Hand-over after the visit to a builder of packaging machines

The customer wants to replace air cylinders at two stations with electric rod cylinders, so that stroke and force can be programmed. They would take 500 a year of each of two sizes. Works cost should stay near 450 euros for the small one and 600 for the large one, motor included.

| | Station A | Station B |
|---|---|---|
| Stroke | 100 mm | 175 mm |
| Speed | 250 mm/s | 500 mm/s |
| Push and pull, continuous / short peaks | 300 / 900 N | 650 / 1,900 N |
| Payload, on the machine's own guide | 10 kg | 25 kg |
| Room with the rod in, leads apart | 350 long, 140 high, 60 wide | 620 long, 85 x 85 |
| Mass | 3 kg | 4.5 kg |
| Front mounting to ISO 15552 | size 32: 32.5 mm square, 30 mm pilot | size 40: 38 mm square, 35 mm pilot |
| Rod thread | M10 x 1.25, 22 long | M12 x 1.25, 24 long |

Both are held by four M6 screws that reach 16 mm into the cylinder. They lie level. The rod ends in a fork that links it to the guided load, so it must keep its angle within 1 degree either way.

The cabinet already holds 230 V servo drives for a 100 W and a 400 W motor. Their encoder port is 5 V SSI, and the motor must start without first hunting for its position. The drives also expect a home signal and two end-of-travel signals at 24 V. On an end signal they react in 2 ms and brake at 25 m/s²; the rod must stop before it hits anything.

The air is dry, with some cardboard dust: IP40. Guards close the stations off, so nobody will grease them. The customer expects a million double strokes.

# The design

**Two rooms, two layouts**

The motor powers are given, so I start with the screw. At 3,000 rpm, 100 W is 0.32 Nm and 400 W is 1.27 Nm. The speeds then fix the leads: 250 mm/s at 50 turns a second is 5 mm, and 500 mm/s is 10 mm. A 10 mm lead on the small one would halve its thrust to about 170 N, too little.

A ball screw is about 90% efficient. The small cylinder pushes 0.32 x 2π / 0.005 x 0.9 x 0.95 = 343 N, rounded down, with 95% for a belt; the large one pushes 1.27 x 2π / 0.010 x 0.9 = 718 N. At three times rated torque they reach 1,029 and 2,154 N, and I size the load path for those. A trapezoidal screw at some 40% would give the small one about 150 N. The cost aim settles the grade: rolled class 7 screws, not ground ones.

Station A is short. Rod end, body, coupling and motor in a row would take 54.5 + 225 + about 59 + 110.5 = 449 mm against 350. So the motor folds back over the barrel and drives through a belt. Station B is slim. Folded, its 55 mm barrel and 60 mm motor would stand at least 115 mm high even without the cable hoods, against 85. So that motor sits in line behind a coupling.

**One set of holes for two jobs**

ISO 15552 puts the customer's M6 threads just where the screws that hold the caps must go. In a 46.5 mm square round a 32 mm bore, only the corners have room. I use one screw for both: an M6 shank goes into the barrel, and its 22 mm long head carries a second M6 thread behind the hexagon socket. The socket is 6.1 mm across flats, so the customer's screw passes through it. The thread starts 4.5 mm below the face, which leaves 11.5 mm for a screw that reaches 16.

The head ends 0.5 mm below the cap's face, so the mounting screw pulls on the shank too. At 10 Nm that is 10 / (0.2 x 0.006) = 8.3 kN, and more if the thread is oily. The shank's 20.1 mm² yields at about 18.9 kN in class 10.9, hence hardened 23MnB4. Tightened to 6 Nm, four shanks clamp each cap with about 20 kN, far above the thrust. Each cap seats on the barrel in metal, inside a gasket squeezed from 1 to 0.8 mm, so the rubber doesn't set the alignment.

**Barrel, rod and the turning moment**

The barrel is extruded 6063. Extrusion gives switch slots, bore and keyways in one section, and one die serves any stroke, which helps the cost. Mass rules out steel: the small barrel has about 980 mm² of section over 171.4 mm, so 0.45 kg in aluminium and 1.3 kg in steel, which would take the whole unit past 3 kg.

The ball nut screws into an aluminium carrier, and the hollow stainless rod screws into its other end. Four acetal pads in the carrier run in broached keyways and stop the rod from turning. A pad is 6 mm wide and a keyway 6.08, so the play is 0.04 mm each way at about 17 mm radius, or 0.14 degrees. On the large one the moment peaks at 3.8 Nm, about 45 N a pad at 21 mm radius. The weakest section of the load path outside the cylinder is the relief behind the rod thread: 8.2 mm across on the small one, 1,029 / 52.8 = 19 MPa, and 10.2 mm on the large one, 26 MPa.

A double-row angular contact bearing in the rear cap takes thrust both ways. A threaded ring clamps its outer ring, a locknut its inner ring. An acetal support carries the screw's tip inside the rod. A polymer bush and a wiper guide and clean the rod at the nose.

**Stopping before the buffers**

From 250 mm/s the rod travels 0.5 mm in 2 ms and 1.25 mm while braking; from 500 mm/s, 1 and 5 mm. The switches trip 1 mm past the stroke, so I allow 5 mm of overtravel at each end of the small one and 8 mm on the large one. That leaves 4 mm for 1.75, and 7 mm for 6. To save length, the carrier's nose runs into a recess of the front cap. A ring magnet on the carrier works three switches in the barrel's slots.

**Belt and coupling**

The belt is AT3, 16 mm wide, with 22 teeth on both pulleys. At 66 mm centres two plain runs need 2 x 66 + 66 = 198 mm; the 201 mm belt leaves 3 mm for a roller on its back. The roller is 20 mm across, the least this belt bears there. Peak pull is 0.96 / 0.0105 = 91 N. Slit taper sleeves grip the 8 mm shafts without a key. The roller's nut lies outside the belt box, so the belt can be tensioned with the cover on. Plate and cover are milled from 6061: at 500 a year I don't want to carry a casting die.

The large motor drives through a bought jaw coupling rated 12.5 Nm against a peak of 3.8. It bears only 0.09 mm of offset, so the three centring diameters between screw and motor are h7 in H7. I estimate 0.07 mm as a likely sum; with every error at its limit and in one direction it would pass 0.09, so the fits or run-outs must be tightened before release, or a coupling found that bears more, and the result is to be measured.

**Motors that suit the drives**

I build the motors round bought stator and rotor sets, with a magnetic encoder that is absolute over one turn and speaks SSI. Motor and drive then start together at once. It costs more assembly than a catalogue motor, but the 40 and 60 mm servo flanges keep that route open. Housings are extruded. Encoder covers and cable hoods are moulded in glass-filled PBT, since their ribs, bosses and thin walls would be slow to mill. Epoxy in each hood locks a ring crimped on the cable, so a tug doesn't reach the joints.

**Assembly and service**

Each cylinder is built up from its rear cap: bearing, ring and buffer, then the screw with nut and carrier, locknut, rod, barrel, and last the front cap. A hexagon socket in the screw's stub holds it while the locknut is tightened. Screw and nut are greased once, for life. To change the belt, I take out ten cover screws, let the roller back, loosen the taper sleeves and slide both pulleys off together with the belt. On the inline unit the coupling plugs together as the motor goes on.

**Check against the brief**

- Thrust: met by calculation before friction, 343 / 1,029 N for 300 / 900 and 718 / 2,154 N for 650 / 1,900; seal friction is to be tested and may take 43 and 68 N at most.
- Stroke and speed: met, 100 mm at 250 mm/s and 175 mm at 500 mm/s.
- Payload and braking: 10 and 25 kg need 250 and 625 N at 25 m/s²; the rest of the peak is there for the turning parts, whose inertia is still to be added up. Stopping room is met by calculation at that braking rate, but the large one has only 1 mm to spare, and each millisecond of switch delay takes half of it, so its switches must be set more closely than that and tried at full speed.
- Room: met. The small one is 317 long, 126 high and 52 wide, for 350, 140 and 60; the large one 548 long at the start of its stroke, 60 wide and 76 high, for 620 and 85 x 85.
- Mass: met by estimate, 2.6 and 3.9 kg for 3 and 4.5.
- Rod angle: met when new, about 0.14 degrees at nominal sizes; pad wear is to be tested.
- Mounting and rod threads: met; the 22 and 24 mm of rod thread include a 3.5 mm relief at the shoulder. Whether the 18.5 and 20.5 mm of full thread suit the forks is to be asked of the customer.
- Drive, encoder port and signals: met, with a 5 V SSI encoder and three 24 V switches. The encoder knows only its place within a turn, so the axis homes after each power-up.
- IP40 and a million double strokes without grease: to be tested. The strokes make 40 and 35 million turns; the rated life of screws and bearings must be worked out for them first.
- Cost: not costed; bought parts and machining must be priced against 450 and 600 euros before release. Rolled screws, extruded barrels, and cap screws and pads common to both sizes serve it.

Neither motor has a brake, so both cylinders must stay level. The rod takes no side load; the machine's guide must.

design.py (build123d, millimetres) builds the pieces and their assembly, and ends with product, the parts list, where each made piece names the folder of its shop programs. Its other words: bodies: what moves as one, the first standing still; joins: how the copies of a body hold; joints: a tree, each at 0 in the pose drawn; stops: copies that meet at the end of a range; couples: gears, screws, belts and cables; order: each copy with the way it comes from, and how far; show: about six seconds of the product at work; stands: false if it is held, hung or bolted down; mounted: what a wall, door or bench holds; part_of: the larger machine; carries: the load of its use; yearly: how many are made in a year; spec: the ratings, loads, sizes and flows of such a product; drives: what moves each axis; tools: tool points with their payload; unit: two parts of one bought reducer or screw; harnesses: wires and cables with their ends, holds and runs, cut to length; tolerances: datums, sizes and fits that matter, by piece. Part 1 of 3:

FILE: design.py
"""Two electromechanical rod cylinders of one ISO 15552 series.

Size 32 has a 100 W servo motor folded over its barrel and a belt drive; size 40 has a 400 W motor in line.
Pieces are built along their own Z, from the rod's tip toward the drive, with Y up.
"""
from functools import cache
from math import acos, atan2, cos, degrees, hypot, pi, radians, sin, tan

from build123d import *


# ---- Threads and fits
PITCH = {2: 0.4, 2.5: 0.45, 3: 0.5, 4: 0.7, 5: 0.8, 6: 1.0}  # ISO 261 coarse
CLEARANCE = {2: 2.4, 2.5: 3.0, 3: 3.4, 5: 5.5, 6: 6.4}
CAP_HEAD = {2: (3.8, 1.5), 2.5: (4.5, 2), 3: (5.5, 2.5), 5: (8.5, 4)}  # ISO 4762: head, key
BUTTON_HEAD = {3: (5.7, 1.65, 2), 6: (10.5, 3.3, 4)}  # ISO 7380: head, height, key
PAN_HEAD = {2: (4.0, 1.6), 2.2: (4.2, 1.8), 4: (8.0, 3.1)}  # ISO 7045, and a screw for plastics: head, height
FINE = 1.0  # pitch of the fine threads inside
DRILL_POINT = 0.3  # length of a 118 degree point, in diameters
SLIP, BEARING_PRESS, BOND_GAP = 0.04, 0.008, 0.06  # on diameter
REGISTER_PLAY, REGISTER_BAND, REGISTER_RUNOUT = 0.01, 0.025, 0.025  # h7 in H7, where the inline motor is centred on its screw
EDGE, LEAD_IN = 0.3, 0.5

# ---- Both cylinders
CAP_L, PILOT_L, PILOT_PLAY = 26, 4, 0.1  # ISO 15552 pilot, d11
SPIGOT_L, SPIGOT_PLAY = 4, 0.06
GASKET_T, GASKET_GAP = 1.0, 0.8  # free and clamped
LAND_W, LAND_ARM_W, LAND_R, LAND_PLAY = 1.5, 10, 4.5, 0.15
SLOT_W, SLOT_DEPTH, SLOT_PITCH = 5.3, 4.5, 13
SLOT_SIDES = (0, 180, 270)
SLOT_INNER_W, SLOT_LIP = 6.5, 1.3  # T-slot for cylinder switches
KEYWAY_W, KEYWAY_DEPTH, KEYWAY_TURN = 6.08, 2, 45
BARREL_THREAD_L = 20
SLEEVE_HEAD_D, SLEEVE_HEAD_L, SLEEVE_SHANK_L, SLEEVE_THREAD_L = 10, 22, 20, 17
MOUNT_THREAD, MOUNT_DEPTH = 6, 16  # ISO 15552 mounting thread
SOCKET_AF, SOCKET_PILOT, SOCKET_DEPTH = 6.1, 6, 4
CAP_BORE_D, CAP_BORE_DEPTH = 10.5, 22.5
BREATHER_D, BREATHER_L, BREATHER_Z, BREATHER_SUNK = 10, 5, 18, 0.5
BREATHER_THREAD_L, VENT_D = 6, 4
WIPER_L, WIPER_SUNK, WIPER_LAND = 5, 0.5, 2
BUSH_L, BUSH_WALL, BUSH_PRESS, BUSH_PLAY = 20, 1.5, 0.08, 0.14  # pressed in, the bore closes to 0.1 over the rod
BARB_H, BARB_L, BARB_PLAY = 0.4, 1.8, 0.2  # bush and wiper snap into grooves of the front cap
BUFFER_T, BUFFER_RECESS, BUFFER_GIVE = 3, 1, 2
ROD_PLAY, ROD_WALL = 0.05, 2.5
ROD_SEAT_L, ROD_PILOT_L, ROD_THREAD_L = 13, 4, 15
ROD_FLAT_L, ROD_FLAT_DEPTH, ROD_FLAT_BACK = 9, 1, 17  # spanner flats that stay behind the bush at full stroke
COLLAR_L, NECK_L, RELIEF_L, END_UNDERCUT, ROD_END_PITCH = 2, 5.5, 3.5, 1.8, 1.25
STUD_RELIEF, STUD_UNDERCUT = 2.5, 1.6
FLATS_TURN, JAM_NUT_TURN = 20, -15
PAD_L, PAD_W, PAD_H, PAD_SUNK, PAD_BACK, PAD_PRESS = 16, 6, 5.9, 3.5, 14, 0.1
MAGNET_T, MAGNET_WALL, MAGNET_SEAT_L = 4, 4, 4.4  # the ball nut seats on the carrier, clear of the magnet
TIP_D, TIP_Z, SUPPORT_L, SUPPORT_PLAY, SUPPORT_VENT = 8, 17, 10, 0.15, 1
CLIP_GROOVE, CLIP_D, CLIP_T, CLIP_Z = 6, 12, 0.7, 2.2  # DIN 6799
TIP_L = CLIP_Z + CLIP_T + SUPPORT_L + 0.3
RING_L, RING_NOSE_L, RING_PIN_D, RING_PIN_DEPTH = 8, 2.5, 3, 4
RING_THREAD_L, SPACER_L, LOCKNUT_L = 6, 6, 8
SWITCH_L, SWITCH_W, SWITCH_H, SWITCH_LEAD_D = 26, 5.1, 4.3, 2.8
SWITCH_REACH = 4  # a switch sees the magnet this far from its middle
HOME_STROKE, LIMIT_PAST = 50, 1  # the limits trip this far past the ends of the stroke
SLOT_CLIP_L, LEAD_END_BACK, LEAD_STAND_OFFS = 8, 8, (3, 7, 3)


class CylinderSize:
    """What follows from a size's table. Stations count from the front cap's mounting face, rod drawn in as delivered."""

    def __init_subclass__(c):
        c.corner_r = (c.width - c.bolts) / 2
        c.length = c.dead_length + c.stroke
        c.barrel_z = CAP_L + GASKET_GAP
        c.land_d = c.bore + 2 * LAND_W
        c.barrel_l = c.length - 2 * c.barrel_z
        c.ring_z = c.length - CAP_L - SPIGOT_L + BUFFER_RECESS
        c.ring_thread = c.bearing_d + 2
        c.ring_pins = c.bearing_d - 5
        c.bearing_z = c.ring_z + RING_L
        c.rear_stop = c.nose_l - c.rod_out  # on the rear buffer the rod's tube ends flush with the nose, still in its wiper
        c.stroke_start = c.rear_stop + c.overtravel
        c.front_stop = c.stroke_start + c.stroke + c.overtravel
        c.nut_z = c.ring_z - BUFFER_T + c.rear_stop - c.nut_l
        c.carrier_z = c.nut_z - c.carrier_l
        c.buffer_z = c.carrier_z - c.front_stop - BUFFER_T
        c.carrier_nose_l = CAP_L + SPIGOT_L - c.buffer_z - BUFFER_T + BUFFER_GIVE
        c.carrier_d = c.bore - 1
        c.magnet_bore = c.carrier_d - 2 * MAGNET_WALL
        c.rod_bore = c.rod_d - 2 * ROD_WALL
        c.rod_l = c.rod_out + c.carrier_z + ROD_SEAT_L
        c.stud_thread = c.rod_bore + FINE
        c.stud_l = STUD_RELIEF + c.stud_thread
        c.rod_tap_l = c.stud_l + 2 * FINE
        c.bush_d = c.rod_d + 2 * BUSH_WALL
        c.bush_z = WIPER_SUNK + WIPER_L + WIPER_LAND - c.nose_l
        c.end_l = COLLAR_L + NECK_L + c.end_thread_l


class Size32(CylinderSize):
    name, width, stroke, dead_length = "32", 46.5, 100, 125
    bolts, pilot_d, end_thread, end_thread_l = 32.5, 30, 10, 22  # ISO 15552
    nose_d, nose_l, rod_d, rod_out, wiper_d = 29.4, 20, 18, 25, 25
    neck_d, neck_af, jam_af, jam_t, jam_back = 12, 10, 17, 6, 5
    bore, screw_d, lead, ball_d, carrier_l = 32, 12, 5, 2, 27
    nut_d, nut_l, nose_thread, nose_pitch, nut_nose_l = 25.5, 28, 20, 1.0, 9
    journal_d, bearing_d, bearing_w, spacer_d, shoulder_d = 10, 26, 12, 14, 22
    stub_d, stub_out, stub_key, rear_pilot_play = 8, 25, 4, PILOT_PLAY
    overtravel = 5  # at each end; from 250 mm/s, 2 ms of delay and braking at 25 m/s2 take 1.75
    void_l, void_w, void_at = 8, 3, (5, 19.5)


class Size40(CylinderSize):
    name, width, stroke, dead_length = "40", 55, 175, 142
    bolts, pilot_d, end_thread, end_thread_l = 38, 35, 12, 24  # ISO 15552
    nose_d, nose_l, rod_d, rod_out, wiper_d = 34.2, 21, 22, 23.5, 30
    neck_d, neck_af, jam_af, jam_t, jam_back = 16, 13, 19, 7, 6
    bore, screw_d, lead, ball_d, carrier_l = 40, 16, 10, 3, 31
    nut_d, nut_l, nose_thread, nose_pitch, nut_nose_l = 32.5, 39, 26, 1.5, 12
    journal_d, bearing_d, bearing_w, spacer_d, shoulder_d = 12, 32, 15.9, 17, 28
    stub_d, stub_out, stub_key, rear_pilot_play = 10, 17, 5, REGISTER_PLAY
    overtravel = 8  # at each end; from 500 mm/s, 2 ms of delay and braking at 25 m/s2 take 6
    void_l, void_w, void_at = 10, 3.5, (6.5, 23.5)


# ---- Both motors
SHIELD_T = 5.5
FRONT_SPIGOT_L, REAR_SPIGOT_L, REGISTER_L = 8, 5, 1.5
SEAL_L, FRONT_BEARING_Z = 4, 3
BEARINGS = {"608": (8, 22, 7, 12.5), "6002": (15, 32, 9, 20.4), "686": (6, 13, 5, 8.2)}  # bore, outside, width, inner ring
REAR_BEARING = "608"
SPRING_D, SPRING_BORE, SPRING_T, SPRING_FREE, SPRING_FITTED = 21.8, 12.3, 0.25, 0.75, 0.5
SPRINGS = 3  # face to face, so that their travel outlasts the tolerances of shaft and housing
SPRING_GAP = SPRINGS * SPRING_FITTED
TAIL_D, TAIL_HOLE_D = 6, 10
HOLDER_D, HOLDER_L, HOLDER_SEAT_L = 9, 9, 5  # the encoder's magnet in its holder, which bottoms on the shaft's tail
SENSOR_GAP = 2.5  # magnet to board: the sensor, 0.9 high, reads across 1 to 2.5 of air
BOARD_D, BOARD_T, BOARD_PLAY, BOARD_SUNK = 32, 1.6, 0.2, 1
NEST_D, NEST_BORE, NEST_L = 34, 22, 8  # the rear shield's collar, which centres the board
BOARD_SCREW, BOARD_SCREW_R, BOARD_THREAD_L = 2, 13, 5.5
BOARD_SCREW_ANGLES = (35, 145, 270)  # uneven, so that the board fits one way only
ENCODER_PINS = ("+5V", "CLK+", "CLK-", "DATA-", "DATA+", "GND")
COVER_FLOOR, COVER_DRAFT, COVER_RIB_W, COVER_PLAY = 2, 0.5, 0.9, 0.1
COVER_CORNER_R, COVER_EDGE_R = 1.2, 0.8
COVER_BOSS_WALL, COVER_RIB_L = 1.25, 5
SHUT_OFF_DRAFT, SHUT_OFF_ROOM = 4, 0.15  # the open corners of a cover's rim lean where core shuts on cavity
TAPPING_D, TAPPING_L, TAPPING_PILOT, TAPPING_PAD = 2.2, 8, 1.75, 4.7  # the encoder hood's screws, in pads of the cover
WINDOW_DEPTH = 3.3
PLUG_L, EXTENSION_L, SHRINK_T = 11, 16, 0.3
GROMMET_LIP, RELIEF_RING_L = 0.8, 2
POTTING_L, POTTING_ABOVE = 4.3, 0.6
DAM_T, DAM_BACK, DAM_PLAY = 0.9, 0.35, 2.5
SIGNAL_HOLE_BACK, SLACK_R = 10, 12
TIE_THREAD_L = 8.5
PHASE_HOLE_D, PHASE_X, EARTH_SCREW, LUG_T, SIGNAL_HOLE_D = 5.5, -1, 4, 0.8, 7
STAR_D, STAR_T = 8, 0.5  # DIN 6798 A, bites through the paint under the earth lug
SPRING_WASHER_D, SPRING_WASHER_T = 7.6, 0.9  # DIN 127 B, under the earth screw's head
LEAD_BUSH_L, LEAD_BUSH_WALL = 2.8, 0.5
LINER_T, END_PLATE_T = 0.5, 1
HOOD_WALL, HOOD_LIP, HOOD_LIP_H, HOOD_BEVEL, HOOD_DRAFT = 1.5, 0.6, 3, 3.5, 2
HOOD_SCREW, HOOD_SEAT_H, HOOD_POCKET_W = 2, 3, 4.8
HOOD_CORE_DRAFT, HOOD_POCKET_WALL, HOOD_FILLET, HOOD_CORNER_R = 1, 1.1, HOOD_WALL / 2, 1.1
HUMP_FRONT, HUMP_LEAN, HUMP_EDGE_R = 2, 0.7, 0.8


class Hood:
    """A cable hood. Its front wall is at station z, turned by skew; its roof falls to the rear by slope; its lip stands on a plinth."""

    skew, slope, exit_y, screw_in, plinth, hump_d = 0, 0, 0, 3, 0, 0

    def __init_subclass__(h):
        h.screw_y = h.width / 2 - h.screw_in
        h.hole_d = h.cable_d + 1.5
        h.ring_af = h.cable_d + 3


class PowerHood100(Hood):
    z, length, width, height, screw_x, exit_h, cable_d = 47, 27, 25, 12, 9, 5.7, 6


class EncoderHood100(Hood):
    z, length, width, height, screw_x, exit_h, cable_d = 85, 25.5, 22, 12, 21, 6.4, 5
    skew, exit_y, screw_in = 22, -1, 5.5


class PowerHood400(Hood):
    z, length, width, height, screw_x, exit_h, cable_d = 41, 34, 29, 14.5, 12, 8, 6
    slope, plinth = 4, 1.5
    hump_d, hump_h, hump_l = 14, 9, 19


class EncoderHood400(Hood):
    z, length, width, height, screw_x, exit_h, cable_d = 89, 22.5, 26, 16, 12, 9.5, 5
    exit_y, plinth = -3, 1.5


class MotorSize:
    """What follows from a motor's table. Stations count from the mounting face toward the encoder."""

    def __init_subclass__(m):
        m.shield_z = m.flange_t + m.housing_l
        m.cover_z = m.shield_z + SHIELD_T
        m.length = m.cover_z + m.cover_l
        m.collar_z = FRONT_BEARING_Z + BEARINGS[m.bearing][2]
        m.stack_end = m.stack_z + m.stack_l
        m.phase_z = m.stack_end + m.coil_l - 2
        m.rear_bearing_z = m.shield_z - REAR_SPIGOT_L
        m.spring_z = m.rear_bearing_z + BEARINGS[REAR_BEARING][2]
        m.board_z = m.cover_z + REGISTER_L + NEST_L
        m.tail_end = m.board_z - SENSOR_GAP - HOLDER_L + HOLDER_SEAT_L
        m.notch_r = CAP_HEAD[m.tie][0] / 2 + 0.25
        m.cover_fillet, m.cover_corner_r = m.cover_wall / 2, m.cover_wall / 2 + 0.4
        m.window_w = CAP_HEAD[m.tie][0] + 1
        m.coil_d = m.stator_d - 5


class Motor100(MotorSize):
    name, side, flat, corner_d = "100 W", 42, 25, 55
    torque, amps = 0.32, 0.9
    flange_t, foot_t, housing_l, cover_l = 6, 5.5, 62, 37
    flute_r, flute_bevel = 5, 4.8
    pilot_d, pilot_l, bolt_circle, bolt, bolt_l, shaft_d, shaft_l = 30, 2.5, 46, 3, 18, 8, 25  # 40 mm servo flange
    tie, tie_at, tie_l, rear_tie_at, cover_hand, cover_tie_l, cover_notch = 2.5, (18.2, 10), 8, (17.7, 9.4), -1, 45, 2
    shield_screws, shield_sunk, cover_wall, cover_boss_l = 2, 2.7, 1.5, 8
    stator_d, rotor_d, rotor_bore, stack_z, stack_l, coil_l = 35, 17, 10, 24, 32, 5
    slot_opening, pilot_play = 1.5, SLIP
    bearing, seal_d, earth_x, earth_z, lug_turn = "608", 16, -6, 64.5, -115
    clip_groove, clip_t, clip_w = 23, 1, 2.8  # DIN 472
    power_hood, encoder_hood = PowerHood100, EncoderHood100


class Motor400(MotorSize):
    name, side, flat, corner_d = "400 W", 60, 38.5, 80
    torque, amps = 1.27, 2.5
    flange_t, foot_t, housing_l, cover_l = 8, 0, 66, 32
    flute_r, flute_bevel = 7, 0
    pilot_d, pilot_l, bolt_circle, bolt, bolt_l, shaft_d, shaft_l = 50, 3, 70, 5, 14, 14, 30  # 60 mm servo flange
    tie, tie_at, tie_l, rear_tie_at, cover_hand, cover_tie_l, cover_notch = 3, (26.7, 16), 10, (26.7, 16), 1, 40, 3.3
    shield_screws, shield_sunk, cover_wall = 4, 0, 2
    stator_d, rotor_d, rotor_bore, stack_z, stack_l, coil_l = 54, 28, 17, 24, 36, 5.5
    slot_opening, pilot_play = 2, REGISTER_PLAY
    bearing, seal_d, earth_x, earth_z, lug_turn = "6002", 25, 7, 67, 105
    clip_groove, clip_t, clip_w = 33.7, 1.2, 3.2  # DIN 472
    power_hood, encoder_hood = PowerHood400, EncoderHood400


RATED_RPM, PEAK_FACTOR, SCREW_EFFICIENCY, BELT_EFFICIENCY = 3000, 3, 0.9, 0.95

# ---- Belt kit; stations count from the rear cap's mounting face
CENTRES = 66
BOX_W, BOX_H, BOX_L, BOX_BELOW, BOX_R, BOX_EDGE_R = 50, 123, 34, 26.5, 5, 2
BOX_WALL, BOX_INNER_R, BOX_PLAY, BOX_SET_BACK, PLATE_T = 2.5, 5.5, 0.3, 0.2, 7
BOX_BAND_L, BOX_BAND_STEP = 3, 0.3
BOX_Y = BOX_H / 2 - BOX_BELOW
PLATE_W, PLATE_H = BOX_W - 2 * BOX_WALL - BOX_PLAY, BOX_H - 2 * BOX_WALL - BOX_PLAY
EDGE_SCREW, EDGE_SCREW_YS, EDGE_THREAD_L, SPOT_W, SPOT_DEPTH = 3, (-6.5, 42, 76.5), 5.3, 7, 0.8
PILLAR_D, PILLAR_L = 9, BOX_L - BOX_WALL - PLATE_T
BELT_PITCH, BELT_TEETH, BELT_W, BELT_BACK, BELT_TOOTH_H = 3, 67, 16, 0.8, 1.0  # AT3
PULLEY_TEETH, PULLEY_D, PULLEY_Z, PULLEY_L, TEETH_L = 22, 20.6, 6, 24.5, 17
GROOVE_FLOOR, GROOVE_DEPTH, GROOVE_ANGLE = 1.45, 1.05, 25
PITCH_R = PULLEY_TEETH * BELT_PITCH / (2 * pi)
PULLEY_HUB_D, PULLEY_AF, PULLEY_FLAT_L = 17, 15, 4
FLANGE_D, FLANGE_T, FLANGE_PRESS = 24, 1.5, 0.06
TAPER_BIG, TAPER_SMALL, TAPER_L, TAPER_NECK, TAPER_THREAD, TAPER_THREAD_Z = 14, 12.2, 13, 10.6, 12, 16
TAPER_SLEEVE_L, TAPER_BORE_L, TAPER_SLIT, TAPER_SLIT_L = 24, 19.5, 0.8, 15.5
TAPER_JAW_L, TAPER_RELIEF_D = 12, 8.3
TAPER_SEAT_L = TAPER_L * (TAPER_BIG - TAPER_THREAD) / (TAPER_BIG - TAPER_SMALL)
IDLER_AT, IDLER_TRAVEL = (-11.4, CENTRES / 2), 3
IDLER_BEARING, IDLER_STUD, IDLER_SLOT_W, IDLER_OUT, IDLER_KEY = "686", 6, 6.2, 5.7, 3
ROLLER_D = 20  # the least that an AT3 belt bears on its back
ROLLER_L, ROLLER_Z, ROLLER_WEB, ROLLER_WEB_D, ROLLER_SPACER_L = 17, 7.5, 1.9, 11, 2
IDLER_COLLAR_D, IDLER_COLLAR_L, IDLER_HEAD_D, IDLER_HEAD_L = 11, 3, 8, 3
IDLER_GRIP, IDLER_THREAD_L, IDLER_KEY_DEPTH = 22, 9, 2.5

# ---- Inline kit; stations count from the rear cap's mounting face
BELL_FLANGE_T, BELL_D, BELL_L = 8, 42, 41
BELL_BORE, BELL_SCREW, BELL_CIRCLE, BELL_THREAD_L, BELL_SEAT = 31, 3, 36.5, 9, 2
BOSS_D, BOSS_L, SCALLOP_R, ADAPTER_T, ADAPTER_R = 46, 13, 5.5, 7, 5
ADAPTER_Z, ADAPTER_L = BELL_L - BELL_SEAT, BOSS_L + ADAPTER_T
HEAD_POCKET_W, HEAD_POCKET_Z = 6.5, 10
HUB_D, HUB_L, HUB_Z, JAWS, JAW_L, JAW_D, JAW_BORE, JAW_GAP = 30, 11, 6, 3, 11, 29.5, 15, 12
HUB_SLIT, CLAMP_SCREW, CLAMP_X, CLAMP_SEAT, CLAMP_BORE_D = 1, 3, 10.5, 3.5, 6
LEG_W, LEG_PRELOAD, SPIDER_T, SPIDER_CORE_D, SPIDER_BORE = 5.5, 0.1, 11.6, 14, 7
JAW_LEAD_IN = 1.5  # on jaws and legs, so that they find each other from 12 degrees off

# ---- Where the two are mounted: the middle of each front face
PARALLEL_AT, INLINE_AT = (0, -310, 280), (0, 0, Motor400.side / 2)


# ---- Sketches and cutters that several pieces share

def half_section(*corners):
    """Half a section about Z through corners (diameter, z) or (diameter, z, chamfer)."""
    spots = [Vector(corner[0] / 2, corner[1]) for corner in corners]
    points = []
    for i, (corner, spot) in enumerate(zip(corners, spots)):
        neighbours = (spots[i - 1], spots[(i + 1) % len(spots)])
        points += [spot + (n - spot).normalized() * corner[2] for n in neighbours] if len(corner) > 2 else [spot]
    with BuildSketch(Plane.XZ) as section:
        with BuildLine():
            Polyline(*points, close=True)
        make_face()
    return section.sketch


def ring(outside, bore, length, z=0, edge=0):
    """A plain ring on Z, with its edges broken by edge."""
    broken = (edge,) if edge else ()
    corners = ((bore, z), (outside, z), (outside, z + length), (bore, z + length))
    with BuildPart() as piece:
        revolve(half_section(*[corner + broken for corner in corners]), Axis.Z)
    return piece.part


def drilled(d, depth):
    """A drilled hole down from z = 0, with its point."""
    with BuildPart() as hole:
        revolve(half_section((0, 0), (d, 0), (d, -depth), (0, -depth - DRILL_POINT * d)), Axis.Z)
    return hole.part


def tapped(d, depth, pitch=None):
    """A blind thread down from z = 0; its core hole runs two pitches deeper."""
    pitch = pitch or PITCH[d]
    core = drilled(d - pitch, depth + 2 * pitch)
    with BuildPart() as hole:
        Cylinder(d / 2, depth, align=(Align.CENTER, Align.CENTER, Align.MAX))
        add(core)
    return hole.part


def hexagon(across_flats, z):
    with BuildSketch(Plane.XY.offset(z)) as outline:
        RegularPolygon(across_flats / 2, 6, major_radius=False)
    return outline.sketch


def beside_flats(across_flats, z):
    """What two spanner flats take off a round."""
    with BuildSketch(Plane.XY.offset(z)) as outline:
        with GridLocations(2 * across_flats, 0, 2, 1):
            Rectangle(across_flats, 2 * across_flats)
    return outline.sketch


def blended(sketch, radius):
    """The plan of a moulded room with its corners rounded, and without the slits that are too narrow for that radius."""
    with BuildSketch() as plan:
        add(sketch)
        offset(amount=-radius)
        offset(amount=radius)
    return plan.sketch


def polar(radius, angle):
    return radius * cos(radians(angle)), radius * sin(radians(angle))


def square_pattern(side):
    return [(x * side / 2, y * side / 2) for x, y in ((1, 1), (-1, 1), (-1, -1), (1, -1))]


def circle_pattern(diameter, start=45):
    return [polar(diameter / 2, start + 90 * k) for k in range(4)]


def pinwheel(first, hand=1):
    """Four screws of a motor, one beside each corner."""
    x, y = first[0], hand * first[1]
    return [(x, y), (-y, x), (-x, -y), (y, -x)]


def at(points, z, flip=False):
    """Places for holes and screws that go in toward -Z, or toward +Z if flipped."""
    return [Pos(x, y, z) * Rot(180 * flip, 0, 0) for x, y in points]


def on_top(x, y, z):
    """A place on a top face: its Z points up, its X to the rear."""
    return Plane((x, y, z), x_dir=(0, 0, 1), z_dir=(0, 1, 0)).location


RING_TURN = Rot(0, 0, 30)  # a relief ring lies with a flat to its hood's roof
BOARD_HOLES = [polar(BOARD_SCREW_R, angle) for angle in BOARD_SCREW_ANGLES]


# ---- Cylinder

def slotted_square(c):
    """The outside of front cap, gaskets and barrel: two switch slots on each of three sides."""
    with BuildSketch() as outline:
        RectangleRounded(c.width, c.width, c.corner_r)
        with Locations(*[Rot(0, 0, side) * Pos(c.width / 2, 0) for side in SLOT_SIDES]):
            with GridLocations(0, SLOT_PITCH, 1, 2):
                RectangleRounded(2 * SLOT_DEPTH, SLOT_W, 0.5, mode=Mode.SUBTRACT)
    return outline.sketch


def guideway(c, stock=0):
    """The barrel's bore with four keyways for the pads; the extrusion leaves stock for the broach"""
    with BuildSketch() as outline:
        Circle(c.bore / 2 - stock)
        with PolarLocations(c.bore / 2 - stock, 4, KEYWAY_TURN):
            RectangleRounded(2 * KEYWAY_DEPTH, KEYWAY_W - 2 * stock, 0.5)
    return outline.sketch


def barrel_section(c, stock=0):
    outside, inside = slotted_square(c), guideway(c, stock)
    with BuildSketch() as section:
        add(outside)
        with Locations(*[Rot(0, 0, side) * Pos((c.width - SLOT_DEPTH - SLOT_LIP) / 2, 0) for side in SLOT_SIDES]):
            with GridLocations(0, SLOT_PITCH, 1, 2):
                RectangleRounded(SLOT_DEPTH - SLOT_LIP, SLOT_INNER_W, 0.5, mode=Mode.SUBTRACT)
        add(inside, mode=Mode.SUBTRACT)
        with Locations(*square_pattern(c.bolts)):
            Circle((MOUNT_THREAD - PITCH[MOUNT_THREAD]) / 2, mode=Mode.SUBTRACT)
        with Locations(c.void_at, (-c.void_at[0], c.void_at[1])):  # voids even out the top wall
            SlotOverall(c.void_l, c.void_w, mode=Mode.SUBTRACT)
    return section.sketch


def make_barrel(c):
    with BuildPart() as barrel:
        extrude(barrel_section(c), c.barrel_l)
        mouths = [end.inner_wires().sort_by(SortBy.LENGTH)[-1] for end in barrel.faces().filter_by(Axis.Z)]
        chamfer([edge for mouth in mouths for edge in mouth.edges()], LEAD_IN)
        with Locations(*at(square_pattern(c.bolts), 0), *at(square_pattern(c.bolts), c.barrel_l)):
            Hole(MOUNT_THREAD / 2, BARREL_THREAD_L)
    return barrel.part


def cap_land(c, play=0):
    """Inside its gasket each cap seats on the barrel in metal, round the bore and under all four screws"""
    with BuildSketch() as land:
        Circle(c.land_d / 2 + play)
        for turn in (45, 135):
            SlotCenterToCenter(hypot(c.bolts, c.bolts), LAND_ARM_W + 2 * play, rotation=turn)
        fillet(land.vertices().sort_by_distance((0, 0, 0))[:8], LAND_R - play)
    return land.sketch


def gasket_outline(c):
    outside, inside = slotted_square(c), cap_land(c, LAND_PLAY)
    with BuildSketch() as outline:
        add(outside)
        add(inside, mode=Mode.SUBTRACT)
    return outline.sketch


@cache
def make_gasket(c):
    with BuildPart() as gasket:
        extrude(gasket_outline(c), GASKET_T)
    return gasket.part


def barb_grooves(c):
    """(seat diameter, first station) of the grooves for the bush's barb and the wiper's."""
    return (c.bush_d, c.bush_z + BUSH_L - BARB_L), (c.wiper_d, c.bush_z - WIPER_LAND - WIPER_L / 2 - BARB_PLAY)


def make_front_cap(c):
    pilot, spigot, end = c.pilot_d - PILOT_PLAY, c.bore - SPIGOT_PLAY, CAP_L + SPIGOT_L
    throat, wiper_floor = c.rod_d + 1, c.bush_z - WIPER_LAND
    grooves = [ring(seat + 2 * BARB_H + BARB_PLAY, c.rod_d, BARB_L + BARB_PLAY, z) for seat, z in barb_grooves(c)]
    port, vent = tapped(BREATHER_D, BREATHER_THREAD_L, FINE), drilled(VENT_D, c.width / 2)
    with BuildPart() as cap:
        extrude(slotted_square(c), CAP_L)
        chamfer(cap.edges().group_by(Axis.Z)[0], EDGE)
        extrude(Pos(0, 0, CAP_L) * cap_land(c), GASKET_GAP)
        revolve(half_section((0, -c.nose_l), (c.nose_d, -c.nose_l, 0.8), (c.nose_d, -PILOT_L - 0.5), (pilot, -PILOT_L), (pilot, 0), (0, 0)), Axis.Z)
        revolve(half_section((0, c.barrel_z), (spigot, c.barrel_z), (spigot, end, EDGE), (0, end)), Axis.Z)
        # Seats of wiper, bush and buffer
        revolve(half_section(
            (0, -c.nose_l), (c.wiper_d + 1, -c.nose_l), (c.wiper_d, LEAD_IN - c.nose_l), (c.wiper_d, wiper_floor),
            (throat, wiper_floor), (throat, c.bush_z), (c.bush_d, c.bush_z), (c.bush_d, c.buffer_z, LEAD_IN),
            (c.ring_thread + 1, c.buffer_z), (c.ring_thread + 1, end), (0, end)), Axis.Z, mode=Mode.SUBTRACT)
        add(grooves, mode=Mode.SUBTRACT)
        with Locations(*at(square_pattern(c.bolts), 0, flip=True)):
            CounterBoreHole(CLEARANCE[MOUNT_THREAD] / 2, CAP_BORE_D / 2, CAP_BORE_DEPTH)
        with Locations(on_top(0, c.width / 2, BREATHER_Z)):
            add([port, vent], mode=Mode.SUBTRACT)
    return cap.part


def make_rear_cap(c):
    pilot, spigot, end = c.pilot_d - c.rear_pilot_play, c.bore - SPIGOT_PLAY, CAP_L + PILOT_L
    mouth = BUFFER_RECESS - SPIGOT_L
    seat, core = mouth + RING_L, c.ring_thread - FINE
    with BuildPart() as cap:
        with BuildSketch():
            RectangleRounded(c.width, c.width, c.corner_r)
        extrude(amount=CAP_L)
        chamfer(cap.edges().group_by(Axis.Z)[-1], EDGE)
        extrude(cap_land(c), -GASKET_GAP)
        revolve(half_section((0, -SPIGOT_L), (spigot, -SPIGOT_L, EDGE), (spigot, -GASKET_GAP), (0, -GASKET_GAP)), Axis.Z)
        revolve(half_section((0, CAP_L), (pilot, CAP_L), (pilot, end, LEAD_IN), (0, end)), Axis.Z)
        # Buffer recess, ring thread and bearing seat
        revolve(half_section(
            (0, -SPIGOT_L), (c.ring_thread + 1, -SPIGOT_L), (c.ring_thread + 1, mouth), (c.ring_thread, mouth),
            (c.ring_thread, mouth + RING_THREAD_L), (core, mouth + RING_THREAD_L), (core, seat), (c.bearing_d, seat + LEAD_IN),
            (c.bearing_d, seat + c.bearing_w), (c.shoulder_d, seat + c.bearing_w), (c.shoulder_d, end), (0, end)), Axis.Z, mode=Mode.SUBTRACT)
        with Locations(*at(square_pattern(c.bolts), CAP_L)):
            CounterBoreHole(CLEARANCE[MOUNT_THREAD] / 2, CAP_BORE_D / 2, CAP_BORE_DEPTH)
    return cap.part


@cache
def make_sleeve_screw(head_d=SLEEVE_HEAD_D, head_l=SLEEVE_HEAD_L):
    """A cap screw whose long head carries the mounting thread behind its socket."""
    thread = tapped(MOUNT_THREAD, MOUNT_DEPTH)
    with BuildPart() as screw:
        revolve(half_section((0, -SLEEVE_SHANK_L), (MOUNT_THREAD, -SLEEVE_SHANK_L, 0.7), (MOUNT_THREAD, 0), (head_d, 0), (head_d, head_l, EDGE), (0, head_l)), Axis.Z)
        with Locations((0, 0, head_l)):
            add(thread, mode=Mode.SUBTRACT)
        extrude(hexagon(SOCKET_AF, head_l), -SOCKET_DEPTH, mode=Mode.SUBTRACT)
    return screw.part


def make_rod(c):
    outside, pilot, pilot_z = c.rod_d - ROD_PLAY, c.rod_d - FINE - 0.3 - SLIP, c.rod_l - ROD_PILOT_L
    with BuildPart() as rod:
        revolve(half_section(
            (c.stud_thread, 0), (outside, 0, EDGE), (outside, pilot_z - 0.7), (pilot, pilot_z), (pilot, c.rod_l, EDGE),
            (c.rod_bore, c.rod_l, LEAD_IN), (c.rod_bore, c.rod_tap_l), (c.stud_thread, c.rod_tap_l)), Axis.Z)
        extrude(beside_flats(c.rod_d - 2 * ROD_FLAT_DEPTH, c.rod_l - ROD_FLAT_BACK), -ROD_FLAT_L, mode=Mode.SUBTRACT)
    return rod.part


def make_rod_end(c):
    shoulder, collar = -COLLAR_L - NECK_L, c.rod_d - ROD_PLAY
    relief, stud_relief = c.end_thread - END_UNDERCUT, c.stud_thread - STUD_UNDERCUT
    with BuildPart() as end:
        revolve(half_section(
            (0, -c.end_l), (c.end_thread, -c.end_l, 0.9), (c.end_thread, shoulder - RELIEF_L), (relief, shoulder - RELIEF_L),
            (relief, shoulder), (c.neck_d, shoulder, EDGE), (c.neck_d, -COLLAR_L), (collar, -COLLAR_L, LEAD_IN), (collar, 0, EDGE),
            (stud_relief, 0), (stud_relief, STUD_RELIEF), (c.stud_thread, STUD_RELIEF), (c.stud_thread, c.stud_l, 0.7), (0, c.stud_l)), Axis.Z)
        extrude(beside_flats(c.neck_af, shoulder), NECK_L, mode=Mode.SUBTRACT)
    return end.part


def make_rod_bush(c):
    outside, barb, bore = c.bush_d + BUSH_PRESS, c.bush_d + 2 * BARB_H, c.rod_d + BUSH_PLAY
    with BuildPart() as bush:
        revolve(half_section(
            (bore, 0, LEAD_IN), (outside, 0, LEAD_IN), (outside, BUSH_L - BARB_L), (barb, BUSH_L - BARB_L / 3),
            (barb, BUSH_L), (bore, BUSH_L, LEAD_IN)), Axis.Z)
    return bush.part


def make_tip_support(c):
    """Its two flats let the air in the rod pass"""
    blank = ring(c.rod_bore - SUPPORT_PLAY, TIP_D, SUPPORT_L, edge=LEAD_IN)
    with BuildPart() as support:
        add(blank)
        extrude(beside_flats(c.rod_bore - 2 * SUPPORT_VENT, 0), SUPPORT_L, mode=Mode.SUBTRACT)
    return support.part


def buffer_outline(c):
    with BuildSketch() as outline:
        Circle((c.ring_thread + 0.6) / 2)
        Circle(c.rod_d / 2 + 1, mode=Mode.SUBTRACT)
    return outline.sketch


@cache
def make_buffer(c):
    with BuildPart() as buffer:
        extrude(buffer_outline(c), BUFFER_T)
    return buffer.part


def pad_seats(c):
    return [Rot(0, 0, 90 * k) * on_top(0, c.carrier_d / 2 - PAD_SUNK, c.carrier_l - PAD_BACK) for k in range(4)]


def make_carrier(c):
    """Joins ball nut and rod, and carries pads and magnet; its nose runs into the front cap"""
    step, pilot = c.carrier_l - MAGNET_SEAT_L, c.rod_d - FINE - 0.3
    rod_thread = ROD_SEAT_L - ROD_PILOT_L + 1
    nut_thread = c.carrier_l - c.nut_nose_l - 1
    core, floor = c.nose_thread - c.nose_pitch, nut_thread - 2 * c.nose_pitch
    with BuildPart() as carrier:
        revolve(half_section(
            (c.rod_d, 0, EDGE), (c.ring_thread, 0, LEAD_IN), (c.ring_thread, c.carrier_nose_l), (c.carrier_d, c.carrier_nose_l, LEAD_IN),
            (c.carrier_d, step, EDGE), (c.magnet_bore - BOND_GAP, step),
            (c.magnet_bore - BOND_GAP, c.carrier_l, EDGE), (c.nose_thread, c.carrier_l), (c.nose_thread, nut_thread),
            (core, nut_thread), (core, floor), (c.screw_d + 2, floor), (c.screw_d + 2, ROD_SEAT_L),
            (pilot, ROD_SEAT_L), (pilot, rod_thread), (c.rod_d, rod_thread)), Axis.Z)
        with BuildSketch(*pad_seats(c)):
            SlotOverall(PAD_L, PAD_W - PAD_PRESS)
        extrude(amount=PAD_H, mode=Mode.SUBTRACT)
    return carrier.part


@cache
def make_pad():
    """Pressed into the carrier, it runs in a keyway of the barrel and keeps the rod from turning"""
    with BuildPart() as pad:
        with BuildSketch():
            SlotOverall(PAD_L, PAD_W)
        extrude(amount=PAD_H)
        chamfer(pad.edges().filter_by(Plane.XY), LEAD_IN)
        with BuildSketch():
            SlotOverall(PAD_L - 4, PAD_W - 4)
        extrude(amount=PAD_H - 2, taper=2, mode=Mode.SUBTRACT)
    return pad.part


# ---- Motor

def flutes(m, bevel=0):
    """The four hollowed corners, which leave room for the mounting screws."""
    with BuildSketch() as corner:
        with Locations((m.flat / 2, m.flat / 2)):
            Rectangle(m.flat, m.flat, align=Align.MIN)
        root = corner.vertices().sort_by_distance((0, 0, 0))[0]
        if bevel:
            chamfer(root, bevel)
            fillet(corner.vertices().sort_by_distance((0, 0, 0))[:2], 3)
        else:
            fillet(root, m.flute_r)
    with BuildSketch() as corners:
        with PolarLocations(0, 4):
            add(corner.sketch)
    return corners.sketch


def flange_outline(m):
    with BuildSketch() as outline:
        Rectangle(m.side, m.side)
        Circle(m.corner_d / 2, mode=Mode.INTERSECT)
    return outline.sketch


def fluted_square(m, bevel=0, corner_r=0.6, inset=0):
    corners, half = flutes(m, bevel), m.side / 2 - inset
    with BuildSketch() as hollows:
        add(corners)
        if inset:
            offset(amount=inset)
    with BuildSketch() as outline:
        Rectangle(2 * half, 2 * half)
        add(hollows.sketch, mode=Mode.SUBTRACT)
        if corner_r:
            fillet([v for v in outline.vertices() if max(abs(v.X), abs(v.Y)) > half - 0.01], corner_r)
    return outline.sketch


def cover_ties(m):
    return pinwheel(m.rear_tie_at, m.cover_hand)


def shield_ties(m):
    """The rear shield's own screws, which keep the bearings preloaded when the cover is off."""
    return pinwheel(m.rear_tie_at, -m.cover_hand)[::4 // m.shield_screws]


def rear_ties(m):
    return cover_ties(m) + shield_ties(m)


def hood_screws(h):
    """(x, station) of a hood's two screws."""
    return [(side * h.screw_y, h.z + h.screw_x) for side in (-1, 1)]


def make_motor_housing(m):
    """Built at its stations in the motor."""
    tie_hole = tapped(m.tie, TIE_THREAD_L)
    rear_seat = m.rear_bearing_z - 1
    top_holes = [(HOOD_SCREW, x, z) for x, z in hood_screws(m.power_hood)]
    top_holes += [(EARTH_SCREW, m.earth_x, m.earth_z), (PHASE_HOLE_D, PHASE_X, m.phase_z)]
    with BuildPart() as housing:
        if m.foot_t:
            extrude(Pos(0, 0, m.flange_t) * flange_outline(m), m.housing_l)
            extrude(Pos(0, 0, m.flange_t + m.foot_t) * flutes(m), m.housing_l, mode=Mode.SUBTRACT)
            with Locations(*at(circle_pattern(m.bolt_circle), m.flange_t)):
                Hole(CLEARANCE[m.bolt] / 2)
        else:
            extrude(Pos(0, 0, m.flange_t) * fluted_square(m), m.housing_l)
        # Stator seat with its shoulder
        revolve(half_section(
            (0, m.flange_t), (m.stator_d + 1, m.flange_t), (m.stator_d, m.flange_t + LEAD_IN), (m.stator_d, m.stack_end),
            (m.stator_d - 2, m.stack_end), (m.stator_d - 2, rear_seat), (m.stator_d, rear_seat),
            (m.stator_d, m.shield_z - LEAD_IN), (m.stator_d + 1, m.shield_z), (0, m.shield_z)), Axis.Z, mode=Mode.SUBTRACT)
        with Locations(*at(pinwheel(m.tie_at), m.flange_t, flip=True), *at(rear_ties(m), m.shield_z)):
            add(tie_hole, mode=Mode.SUBTRACT)
        for d, x, z in top_holes:
            with Locations(on_top(x, m.side / 2, z)):
                Hole(d / 2, m.side / 4)
    return housing.part


def make_front_shield(m):
    seat_d, end = BEARINGS[m.bearing][1] - BEARING_PRESS, m.flange_t + FRONT_SPIGOT_L
    pilot, spigot, seal_floor = m.pilot_d - m.pilot_play, m.stator_d - SLIP, SEAL_L - m.pilot_l
    groove_end = m.collar_z + m.clip_t + 0.1
    with BuildPart() as shield:
        extrude(flange_outline(m), m.flange_t)
        revolve(half_section((0, -m.pilot_l), (pilot, -m.pilot_l, LEAD_IN), (pilot, 0), (0, 0)), Axis.Z)
        revolve(half_section((0, m.flange_t), (spigot, m.flange_t), (spigot, end, LEAD_IN), (0, end)), Axis.Z)
        # Seats of seal and bearing, and the retaining ring's groove
        revolve(half_section(
            (0, -m.pilot_l), (m.seal_d + 1, -m.pilot_l), (m.seal_d, LEAD_IN - m.pilot_l), (m.seal_d, seal_floor),
            (m.seal_d - 2, seal_floor), (m.seal_d - 2, FRONT_BEARING_Z), (seat_d, FRONT_BEARING_Z),
            (seat_d, m.collar_z), (m.clip_groove, m.collar_z), (m.clip_groove, groove_end), (seat_d, groove_end),
            (seat_d, end - LEAD_IN), (seat_d + 1, end), (0, end)), Axis.Z, mode=Mode.SUBTRACT)
        with Locations(*circle_pattern(m.bolt_circle)):
            Hole(CLEARANCE[m.bolt] / 2)
        with Locations(*pinwheel(m.tie_at)):
            Hole(CLEARANCE[m.tie] / 2)
        with BuildSketch():  # windows for the heads of the tie screws
            with PolarLocations(0, 4):
                with Locations((m.tie_at[0] + m.window_w / 2, m.tie_at[1])):
                    SlotCenterToCenter(m.window_w, m.window_w)
        extrude(amount=WINDOW_DEPTH, mode=Mode.SUBTRACT)
    return shield.part


def make_rear_shield(m):
    seat_d, width = BEARINGS[REAR_BEARING][1] + SLIP / 2, BEARINGS[REAR_BEARING][2]
    spigot, end, floor = m.stator_d - SLIP, SHIELD_T + REGISTER_L, width + SPRING_GAP - REAR_SPIGOT_L
    seat, recess = end + NEST_L, BOARD_D + BOARD_PLAY
    screw_hole = tapped(BOARD_SCREW, BOARD_THREAD_L)
    with BuildPart() as shield:
        extrude(fluted_square(m, m.flute_bevel), SHIELD_T)
        revolve(half_section((0, -REAR_SPIGOT_L), (spigot, -REAR_SPIGOT_L, LEAD_IN), (spigot, end, EDGE), (0, end)), Axis.Z)
        # Nest of the encoder board
        revolve(half_section((NEST_BORE, end), (NEST_D, end), (NEST_D, seat + BOARD_SUNK), (recess, seat + BOARD_SUNK, EDGE), (recess, seat), (NEST_BORE, seat)), Axis.Z)
        # Sliding seat of the rear bearing
        revolve(half_section(
            (0, -REAR_SPIGOT_L), (seat_d + 1, -REAR_SPIGOT_L), (seat_d, LEAD_IN - REAR_SPIGOT_L), (seat_d, floor),
            (TAIL_HOLE_D, floor), (TAIL_HOLE_D, end), (0, end)), Axis.Z, mode=Mode.SUBTRACT)
        with Locations(*rear_ties(m)):
            Hole(CLEARANCE[m.tie] / 2)
        if m.shield_sunk:  # the heads lie under the cover's rim
            with Locations(*at(shield_ties(m), SHIELD_T)):
                Hole(m.notch_r, m.shield_sunk)
        with Locations(*at(BOARD_HOLES, seat)):
            add(screw_hole, mode=Mode.SUBTRACT)
    return shield.part


def tie_corners(m, hand, radius, z):
    """The four corners of a cover that lie round one pinwheel of screws, to radius from each."""
    with BuildSketch(Plane.XY.offset(z)) as corners:
        with PolarLocations(0, 4), Locations((m.rear_tie_at[0] + radius, hand * (m.rear_tie_at[1] + radius))):
            RectangleRounded(4 * radius, 4 * radius, radius)
    return corners.sketch


def cover_outside(m):
    with BuildPart() as body:
        extrude(fluted_square(m, m.flute_bevel, COVER_CORNER_R), m.cover_l, taper=COVER_DRAFT)
        fillet(body.edges().group_by(Axis.Z)[-1], COVER_EDGE_R)
        extrude(tie_corners(m, m.cover_hand, m.notch_r, m.cover_l), -m.cover_notch, taper=1, mode=Mode.SUBTRACT)
    return body.part


def cover_room(m):
    """The inside of an encoder cover, rounded by half its wall, with the holes that run along it"""
    depth, hole_r, slope = m.cover_l - COVER_FLOOR, CLEARANCE[m.tie] / 2, tan(radians(COVER_DRAFT))
    upright, screws = (Align.CENTER, Align.CENTER, Align.MIN), hood_screws(m.encoder_hood)
    hole_l, boss_r = m.cover_l - m.cover_notch, m.notch_r + COVER_BOSS_WALL
    with BuildSketch() as plan:
        add(fluted_square(m, m.flute_bevel, 0, m.cover_wall))
        if not m.shield_sunk:  # bosses of the screws, from rim to floor
            add([tie_corners(m, hand, boss_r, 0) for hand in (1, -1)], mode=Mode.SUBTRACT)
        with PolarLocations((m.stator_d + COVER_RIB_L) / 2 + COVER_PLAY, 4, 45):  # ribs centre the cover on the rear shield
            SlotOverall(COVER_RIB_L, COVER_RIB_W, mode=Mode.SUBTRACT)
    with BuildPart() as room:
        extrude(blended(plan.sketch, m.cover_corner_r), depth, taper=COVER_DRAFT)
        fillet(room.edges().group_by(Axis.Z)[-1], m.cover_fillet)
        if m.shield_sunk:  # short bosses of the screws
            extrude(tie_corners(m, m.cover_hand, boss_r, depth), COVER_FLOOR - m.cover_boss_l, taper=COVER_DRAFT, mode=Mode.SUBTRACT)
        with BuildSketch(Plane.XY.offset(depth)):  # pads for the hood's screws
            with Locations(*[(x, m.side / 2) for x, _ in screws]):
                RectangleRounded(2 * TAPPING_D, 2 * TAPPING_PAD, 1)
        extrude(amount=screws[0][1] - m.cover_z - TAPPING_PAD / 2 - depth, taper=COVER_DRAFT, mode=Mode.SUBTRACT)
        with Locations(*(cover_ties(m) if m.shield_sunk else rear_ties(m))):
            Cone(hole_r + slope * hole_l, hole_r, hole_l, align=upright)
        if not m.shield_sunk:  # open corners for the heads of the shield's screws
            extrude(tie_corners(m, -m.cover_hand, m.notch_r + SHUT_OFF_ROOM, 0), m.cover_notch, taper=SHUT_OFF_DRAFT)
    return room.part


def cover_top_holes(m):
    """(diameter, place) of the holes under the encoder's hood."""
    holes = [(TAPPING_PILOT, x, z) for x, z in hood_screws(m.encoder_hood)] + [(SIGNAL_HOLE_D, 0, m.length - SIGNAL_HOLE_BACK)]
    return [(d, on_top(x, m.side / 2, z - m.cover_z)) for d, x, z in holes]


def make_encoder_cover(m):
    outside, room = cover_outside(m), cover_room(m)
    with BuildPart() as cover:
        add(outside)
        add(room, mode=Mode.SUBTRACT)
        for d, place in cover_top_holes(m):
            with Locations(place):
                Hole(d / 2, TAPPING_PAD + 1)
    return cover.part


def make_motor_shaft(m):
    front, rear = (BEARINGS[size][0] + BEARING_PRESS for size in (m.bearing, REAR_BEARING))
    collar, seat = m.rotor_bore + 2, m.rotor_bore - BOND_GAP
    tail, tail_z = TAIL_D - SLIP, m.rear_bearing_z + BEARINGS[REAR_BEARING][2]
    with BuildPart() as shaft:
        revolve(half_section(
            (0, -m.shaft_l), (m.shaft_d, -m.shaft_l, LEAD_IN), (m.shaft_d, -m.pilot_l - 1.5), (front, -m.pilot_l),
            (front, m.collar_z), (collar, m.collar_z), (collar, m.stack_z), (seat, m.stack_z), (seat, m.stack_end + 1),
            (rear + 1.8, m.stack_end + 4), (rear + 1.8, m.rear_bearing_z), (rear, m.rear_bearing_z), (rear, tail_z, EDGE),
            (tail, tail_z), (tail, m.tail_end, EDGE), (0, m.tail_end)), Axis.Z)
    return shaft.part


def hood_plan(h, z, end_in, side_in, tilt=0):
    """A hood's outline at height z, set in at its ends and sides."""
    half, lean = h.width / 2 - side_in, tan(radians(h.skew))
    front = end_in / cos(radians(h.skew)) + lean * h.width / 2
    with BuildSketch(Pos(0, 0, z) * Rot(0, tilt, 0)) as plan:
        Polygon((front + lean * half, -half), (h.length - end_in, -half), (h.length - end_in, half), (front - lean * half, half), align=None)
        fillet(plan.vertices().sort_by(Axis.X)[:2], max(4.5 - end_in, 1))
        fillet(plan.vertices().sort_by(Axis.X)[-2:], max(2 - end_in, 0.6))
    return plan.sketch


def hood_hump(h, wall=0):
    """The swell of a hood's roof over the cable; with wall, the room inside it."""
    radius, front, rear = h.hump_d / 2 - wall, HUMP_FRONT + wall, h.hump_l - wall
    axis = Axis((0, h.exit_y, h.hump_h), (1, 0, 0))
    with BuildPart() as hump:
        with BuildSketch(Plane(axis.position, axis.direction, (0, 1, 0))) as section:
            Polygon((front, 0), (rear, 0), (rear - HUMP_LEAN, radius), (front + HUMP_LEAN, radius), align=None)
            fillet(section.vertices().group_by(Axis.Y)[-1], HUMP_EDGE_R)
        revolve(axis=axis)
    return hump.part


def hood_dome(h):
    """The drafted walls and bevelled roof of a hood, from inside its lip up."""
    foot, shoulder = HOOD_LIP_H - 1, h.height - HOOD_BEVEL
    top_in = HOOD_LIP + (shoulder - foot) * tan(radians(HOOD_DRAFT))
    plans = [hood_plan(h, foot, HOOD_LIP, HOOD_LIP), hood_plan(h, shoulder, top_in, top_in, h.slope),
             hood_plan(h, h.height, top_in + 0.7, top_in + HOOD_BEVEL, h.slope)]
    with BuildPart() as dome:
        loft(plans, ruled=True)
        if h.hump_d:
            add(hood_hump(h))
            fillet([edge for face in dome.faces() for root in face.inner_wires() for edge in root.edges()], HOOD_FILLET)
    return dome.part


def hood_pockets(h, z, width):
    with BuildSketch(Plane.XY.offset(z)) as pockets:
        with Locations(*[(h.screw_x, side * h.width / 2) for side in (-1, 1)]):
            SlotCenterToCenter(2 * h.screw_in, width, rotation=90)
    return pockets.sketch


def hood_outside(h):
    lip_in = HOOD_LIP_H * tan(radians(HOOD_DRAFT))
    dome = hood_dome(h)
    with BuildPart() as body:
        loft([hood_plan(h, h.plinth, 0, 0), hood_plan(h, HOOD_LIP_H, lip_in, lip_in)], ruled=True)
        if h.plinth:
            extrude(hood_plan(h, h.plinth, HOOD_LIP, HOOD_LIP), -h.plinth, taper=HOOD_DRAFT)
        add(dome)
        extrude(hood_pockets(h, HOOD_SEAT_H, HOOD_POCKET_W), h.height, taper=-1, mode=Mode.SUBTRACT)
    return body.part

def hood_inset(z):
    """How far the inside of a hood's wall lies within its lip, at height z."""
    return HOOD_LIP + HOOD_WALL + (z + 1) * tan(radians(HOOD_DRAFT))


@cache
def hood_room(h):
    """The inside of a hood, with every corner rounded by half its wall or more"""
    inset, bevel = hood_inset(h.exit_h) - h.exit_h * tan(radians(HOOD_CORE_DRAFT)), HOOD_BEVEL - HOOD_WALL / 2
    ceiling = h.height - HOOD_WALL
    half = h.width / 2 - hood_inset(ceiling - bevel) - bevel
    with BuildSketch() as plan:
        add(hood_plan(h, 0, inset, inset))
        add(hood_pockets(h, 0, HOOD_POCKET_W + 2 * HOOD_POCKET_WALL), mode=Mode.SUBTRACT)
        # Two dams back the potting; the relief ring passes between them
        with Locations(behind_exit(h, 0) * Pos(DAM_BACK, 0)), GridLocations(0, h.width + h.ring_af + DAM_PLAY, 1, 2):
            SlotOverall(h.width, DAM_T, rotation=90, mode=Mode.SUBTRACT)
    with BuildPart() as room:
        extrude(blended(plan.sketch, HOOD_CORNER_R), h.height, taper=HOOD_CORE_DRAFT)
        with BuildSketch(Pos(0, 0, ceiling) * Rot(0, h.slope, 0) * Plane.YZ.location) as vault:
            Polygon((half, 0), (-half, 0), (-half - h.height, -h.height), (half + h.height, -h.height), align=None)
            fillet(vault.vertices().group_by(Axis.Y)[-1], HOOD_WALL)
        extrude(amount=2 * h.length, both=True, mode=Mode.INTERSECT)
        roof_edges = [edge for face in room.faces() if face.normal_at().Z > 0.5 for edge in face.edges()]
        fillet([edge for edge in roof_edges if roof_edges.count(edge) == 1], HOOD_FILLET)
        if h.hump_d:
            add(hood_hump(h, HOOD_WALL))
    return room.part


def hood_exit(h):
    """Where the cable passes the inside of the front wall; Z points out along the cable."""
    x = hood_inset(h.exit_h) / cos(radians(h.skew)) + tan(radians(h.skew)) * (h.width / 2 - h.exit_y)
    return Pos(x, h.exit_y, h.exit_h) * Rot(0, 0, h.skew) * Rot(0, -90, 0)


def behind_exit(h, z):
    """The rear face of a hood's potting, at height z; X points on into the hood."""
    return Pos(hood_exit(h).position.X, h.exit_y, z) * Rot(0, 0, h.skew) * Pos(POTTING_L, 0)


def make_hood(h):
    outside, room = hood_outside(h), hood_room(h)
    with BuildPart() as hood:
        add(outside)
        add(room, mode=Mode.SUBTRACT)
        with Locations((h.screw_x, -h.screw_y), (h.screw_x, h.screw_y)):
            Hole(CLEARANCE[HOOD_SCREW] / 2)
        with Locations(hood_exit(h)):
            Hole(h.hole_d / 2, 2 * HOOD_WALL)
    return hood.part


@cache
def make_encoder_board():
    with BuildPart() as board:
        with BuildSketch():
            Circle(BOARD_D / 2)
            with Locations(*BOARD_HOLES):
                Circle(1.1, mode=Mode.SUBTRACT)
        extrude(amount=BOARD_T)
    return board.part


# ---- Belt kit

def edge_screws(x):
    """Places of the six screws round the belt plate, x from its middle."""
    return [Pos(side * x, y, PLATE_T / 2) * Rot(0, side * 90, 0) for side in (-1, 1) for y in EDGE_SCREW_YS]


def make_belt_plate():
    edge_hole = tapped(EDGE_SCREW, EDGE_THREAD_L)
    with BuildPart() as plate:
        with BuildSketch():
            with Locations((0, BOX_Y)):
                RectangleRounded(PLATE_W, PLATE_H, BOX_INNER_R)
            Circle(Size32.pilot_d / 2, mode=Mode.SUBTRACT)
            with Locations((0, CENTRES)):
                Circle(Motor100.pilot_d / 2, mode=Mode.SUBTRACT)
        extrude(amount=PLATE_T)
        chamfer(plate.edges().group_by(Axis.Z)[0], LEAD_IN)
        with Locations(*square_pattern(Size32.bolts)):
            Hole(CLEARANCE[MOUNT_THREAD] / 2)
        with Locations((0, CENTRES)), Locations(*circle_pattern(Motor100.bolt_circle)):
            Hole(Motor100.bolt / 2)
        with BuildSketch():  # the tensioner slides in this slot
            with Locations(IDLER_AT):
                SlotCenterToCenter(IDLER_TRAVEL, IDLER_SLOT_W)
        extrude(amount=PLATE_T, mode=Mode.SUBTRACT)
        with Locations(*edge_screws(PLATE_W / 2)):
            add(edge_hole, mode=Mode.SUBTRACT)
    return plate.part


def make_belt_cover():
    with BuildPart() as cover:
        with BuildSketch(Pos(0, BOX_Y, BOX_SET_BACK)):  # the band round the rim
            RectangleRounded(BOX_W - 2 * BOX_BAND_STEP, BOX_H - 2 * BOX_BAND_STEP, BOX_R - BOX_BAND_STEP)
        extrude(amount=BOX_BAND_L - BOX_SET_BACK)
        with BuildSketch(Pos(0, BOX_Y, BOX_BAND_L)):
            RectangleRounded(BOX_W, BOX_H, BOX_R)
        extrude(amount=BOX_L - BOX_BAND_L)
        fillet(cover.edges().group_by(Axis.Z)[-1], BOX_EDGE_R)
        with BuildSketch(Pos(0, BOX_Y, 0)):
            RectangleRounded(BOX_W - 2 * BOX_WALL, BOX_H - 2 * BOX_WALL, BOX_INNER_R)
        extrude(amount=BOX_L - BOX_WALL, mode=Mode.SUBTRACT)
        chamfer(cover.edges().group_by(Axis.Z)[0], EDGE)
        with Locations(*square_pattern(Size32.bolts)):
            Hole(CLEARANCE[MOUNT_THREAD] / 2)
        for side in (-1, 1):  # seats of the edge screws, open toward the rim
            with BuildSketch(Plane.YZ.offset(side * BOX_W / 2)):
                with Locations(*[(y, 0) for y in EDGE_SCREW_YS]):
                    SlotCenterToCenter(PLATE_T, SPOT_W, rotation=90)
            extrude(amount=SPOT_DEPTH, both=True, mode=Mode.SUBTRACT)
        with Locations(*edge_screws(BOX_W / 2)):
            Hole(CLEARANCE[EDGE_SCREW] / 2, 2 * BOX_WALL)
    return cover.part


def make_pillar():
    """Holds the belt plate to the rear cap and takes a cover screw"""
    return make_sleeve_screw(PILLAR_D, PILLAR_L)


def pulley_section():
    mouth = GROOVE_FLOOR / 2 + 2 * GROOVE_DEPTH * tan(radians(GROOVE_ANGLE))
    with BuildSketch() as section:
        Circle(PULLEY_D / 2)
        with PolarLocations(PULLEY_D / 2 - GROOVE_DEPTH, PULLEY_TEETH):
            Polygon((0, -GROOVE_FLOOR / 2), (2 * GROOVE_DEPTH, -mouth), (2 * GROOVE_DEPTH, mouth), (0, GROOVE_FLOOR / 2), align=None, mode=Mode.SUBTRACT)
    return section.sketch


@cache
def make_pulley():
    hub = PULLEY_HUB_D + FLANGE_PRESS
    with BuildPart() as pulley:
        extrude(Pos(0, 0, FLANGE_T) * pulley_section(), TEETH_L)
        revolve(half_section((0, 0), (hub, 0, EDGE), (hub, PULLEY_L, EDGE), (0, PULLEY_L)), Axis.Z)
        revolve(half_section(
            (0, 0), (TAPER_BIG, 0), (TAPER_THREAD, TAPER_SEAT_L), (TAPER_THREAD, PULLEY_L), (0, PULLEY_L)), Axis.Z, mode=Mode.SUBTRACT)
        extrude(beside_flats(PULLEY_AF, PULLEY_L), -PULLEY_FLAT_L, mode=Mode.SUBTRACT)
    return pulley.part


@cache
def make_pulley_flange():
    """Bevelled on the belt's side, which is +Z."""
    with BuildPart() as flange:
        revolve(half_section((PULLEY_HUB_D, 0), (FLANGE_D, 0), (FLANGE_D, FLANGE_T - 0.5), (PULLEY_D, FLANGE_T), (PULLEY_HUB_D, FLANGE_T, EDGE)), Axis.Z)
    return flange.part


@cache
def make_taper_sleeve():
    """It slides onto its shaft (H7 on h6), which only the four jaws touch; screwed into the pulley, they close."""
    bore = Motor100.shaft_d
    with BuildPart() as sleeve:
        revolve(half_section(
            (bore, 0, EDGE), (TAPER_BIG, 0), (TAPER_SMALL, TAPER_L), (TAPER_NECK, TAPER_L), (TAPER_NECK, TAPER_THREAD_Z), (TAPER_THREAD, TAPER_THREAD_Z),
            (TAPER_THREAD, TAPER_SLEEVE_L, 0.7), (SOCKET_PILOT, TAPER_SLEEVE_L), (SOCKET_PILOT, TAPER_BORE_L),
            (TAPER_RELIEF_D, TAPER_BORE_L), (TAPER_RELIEF_D, TAPER_JAW_L), (bore, TAPER_JAW_L)), Axis.Z)
        extrude(hexagon(SOCKET_AF, TAPER_BORE_L), TAPER_SLEEVE_L, mode=Mode.SUBTRACT)
        with BuildSketch():
            Rectangle(2 * TAPER_BIG, TAPER_SLIT)
            Rectangle(TAPER_SLIT, 2 * TAPER_BIG)
        extrude(amount=TAPER_SLIT_L, mode=Mode.SUBTRACT)
    return sleeve.part


def make_roller():
    seat, web = BEARINGS[IDLER_BEARING][1] - BEARING_PRESS, (ROLLER_L - ROLLER_WEB) / 2
    with BuildPart() as roller:
        revolve(half_section(
            (seat, 0, EDGE), (ROLLER_D, 0, EDGE), (ROLLER_D, ROLLER_L, EDGE), (seat, ROLLER_L, EDGE),
            (seat, web + ROLLER_WEB), (ROLLER_WEB_D, web + ROLLER_WEB), (ROLLER_WEB_D, web), (seat, web)), Axis.Z)
    return roller.part


def make_roller_stud():
    shank, end = IDLER_STUD - 0.02, IDLER_GRIP + IDLER_HEAD_L
    pilot = drilled(IDLER_KEY - 0.1, IDLER_KEY_DEPTH + 0.5)
    with BuildPart() as stud:
        revolve(half_section((0, -IDLER_OUT), (shank, -IDLER_OUT, LEAD_IN), (shank, IDLER_GRIP), (IDLER_HEAD_D, IDLER_GRIP), (IDLER_HEAD_D, end), (0, end)), Axis.Z)
        with Locations(*at([(0, 0)], -IDLER_OUT, flip=True)):
            add(pilot, mode=Mode.SUBTRACT)
        extrude(hexagon(IDLER_KEY, -IDLER_OUT), IDLER_KEY_DEPTH, mode=Mode.SUBTRACT)
    return stud.part
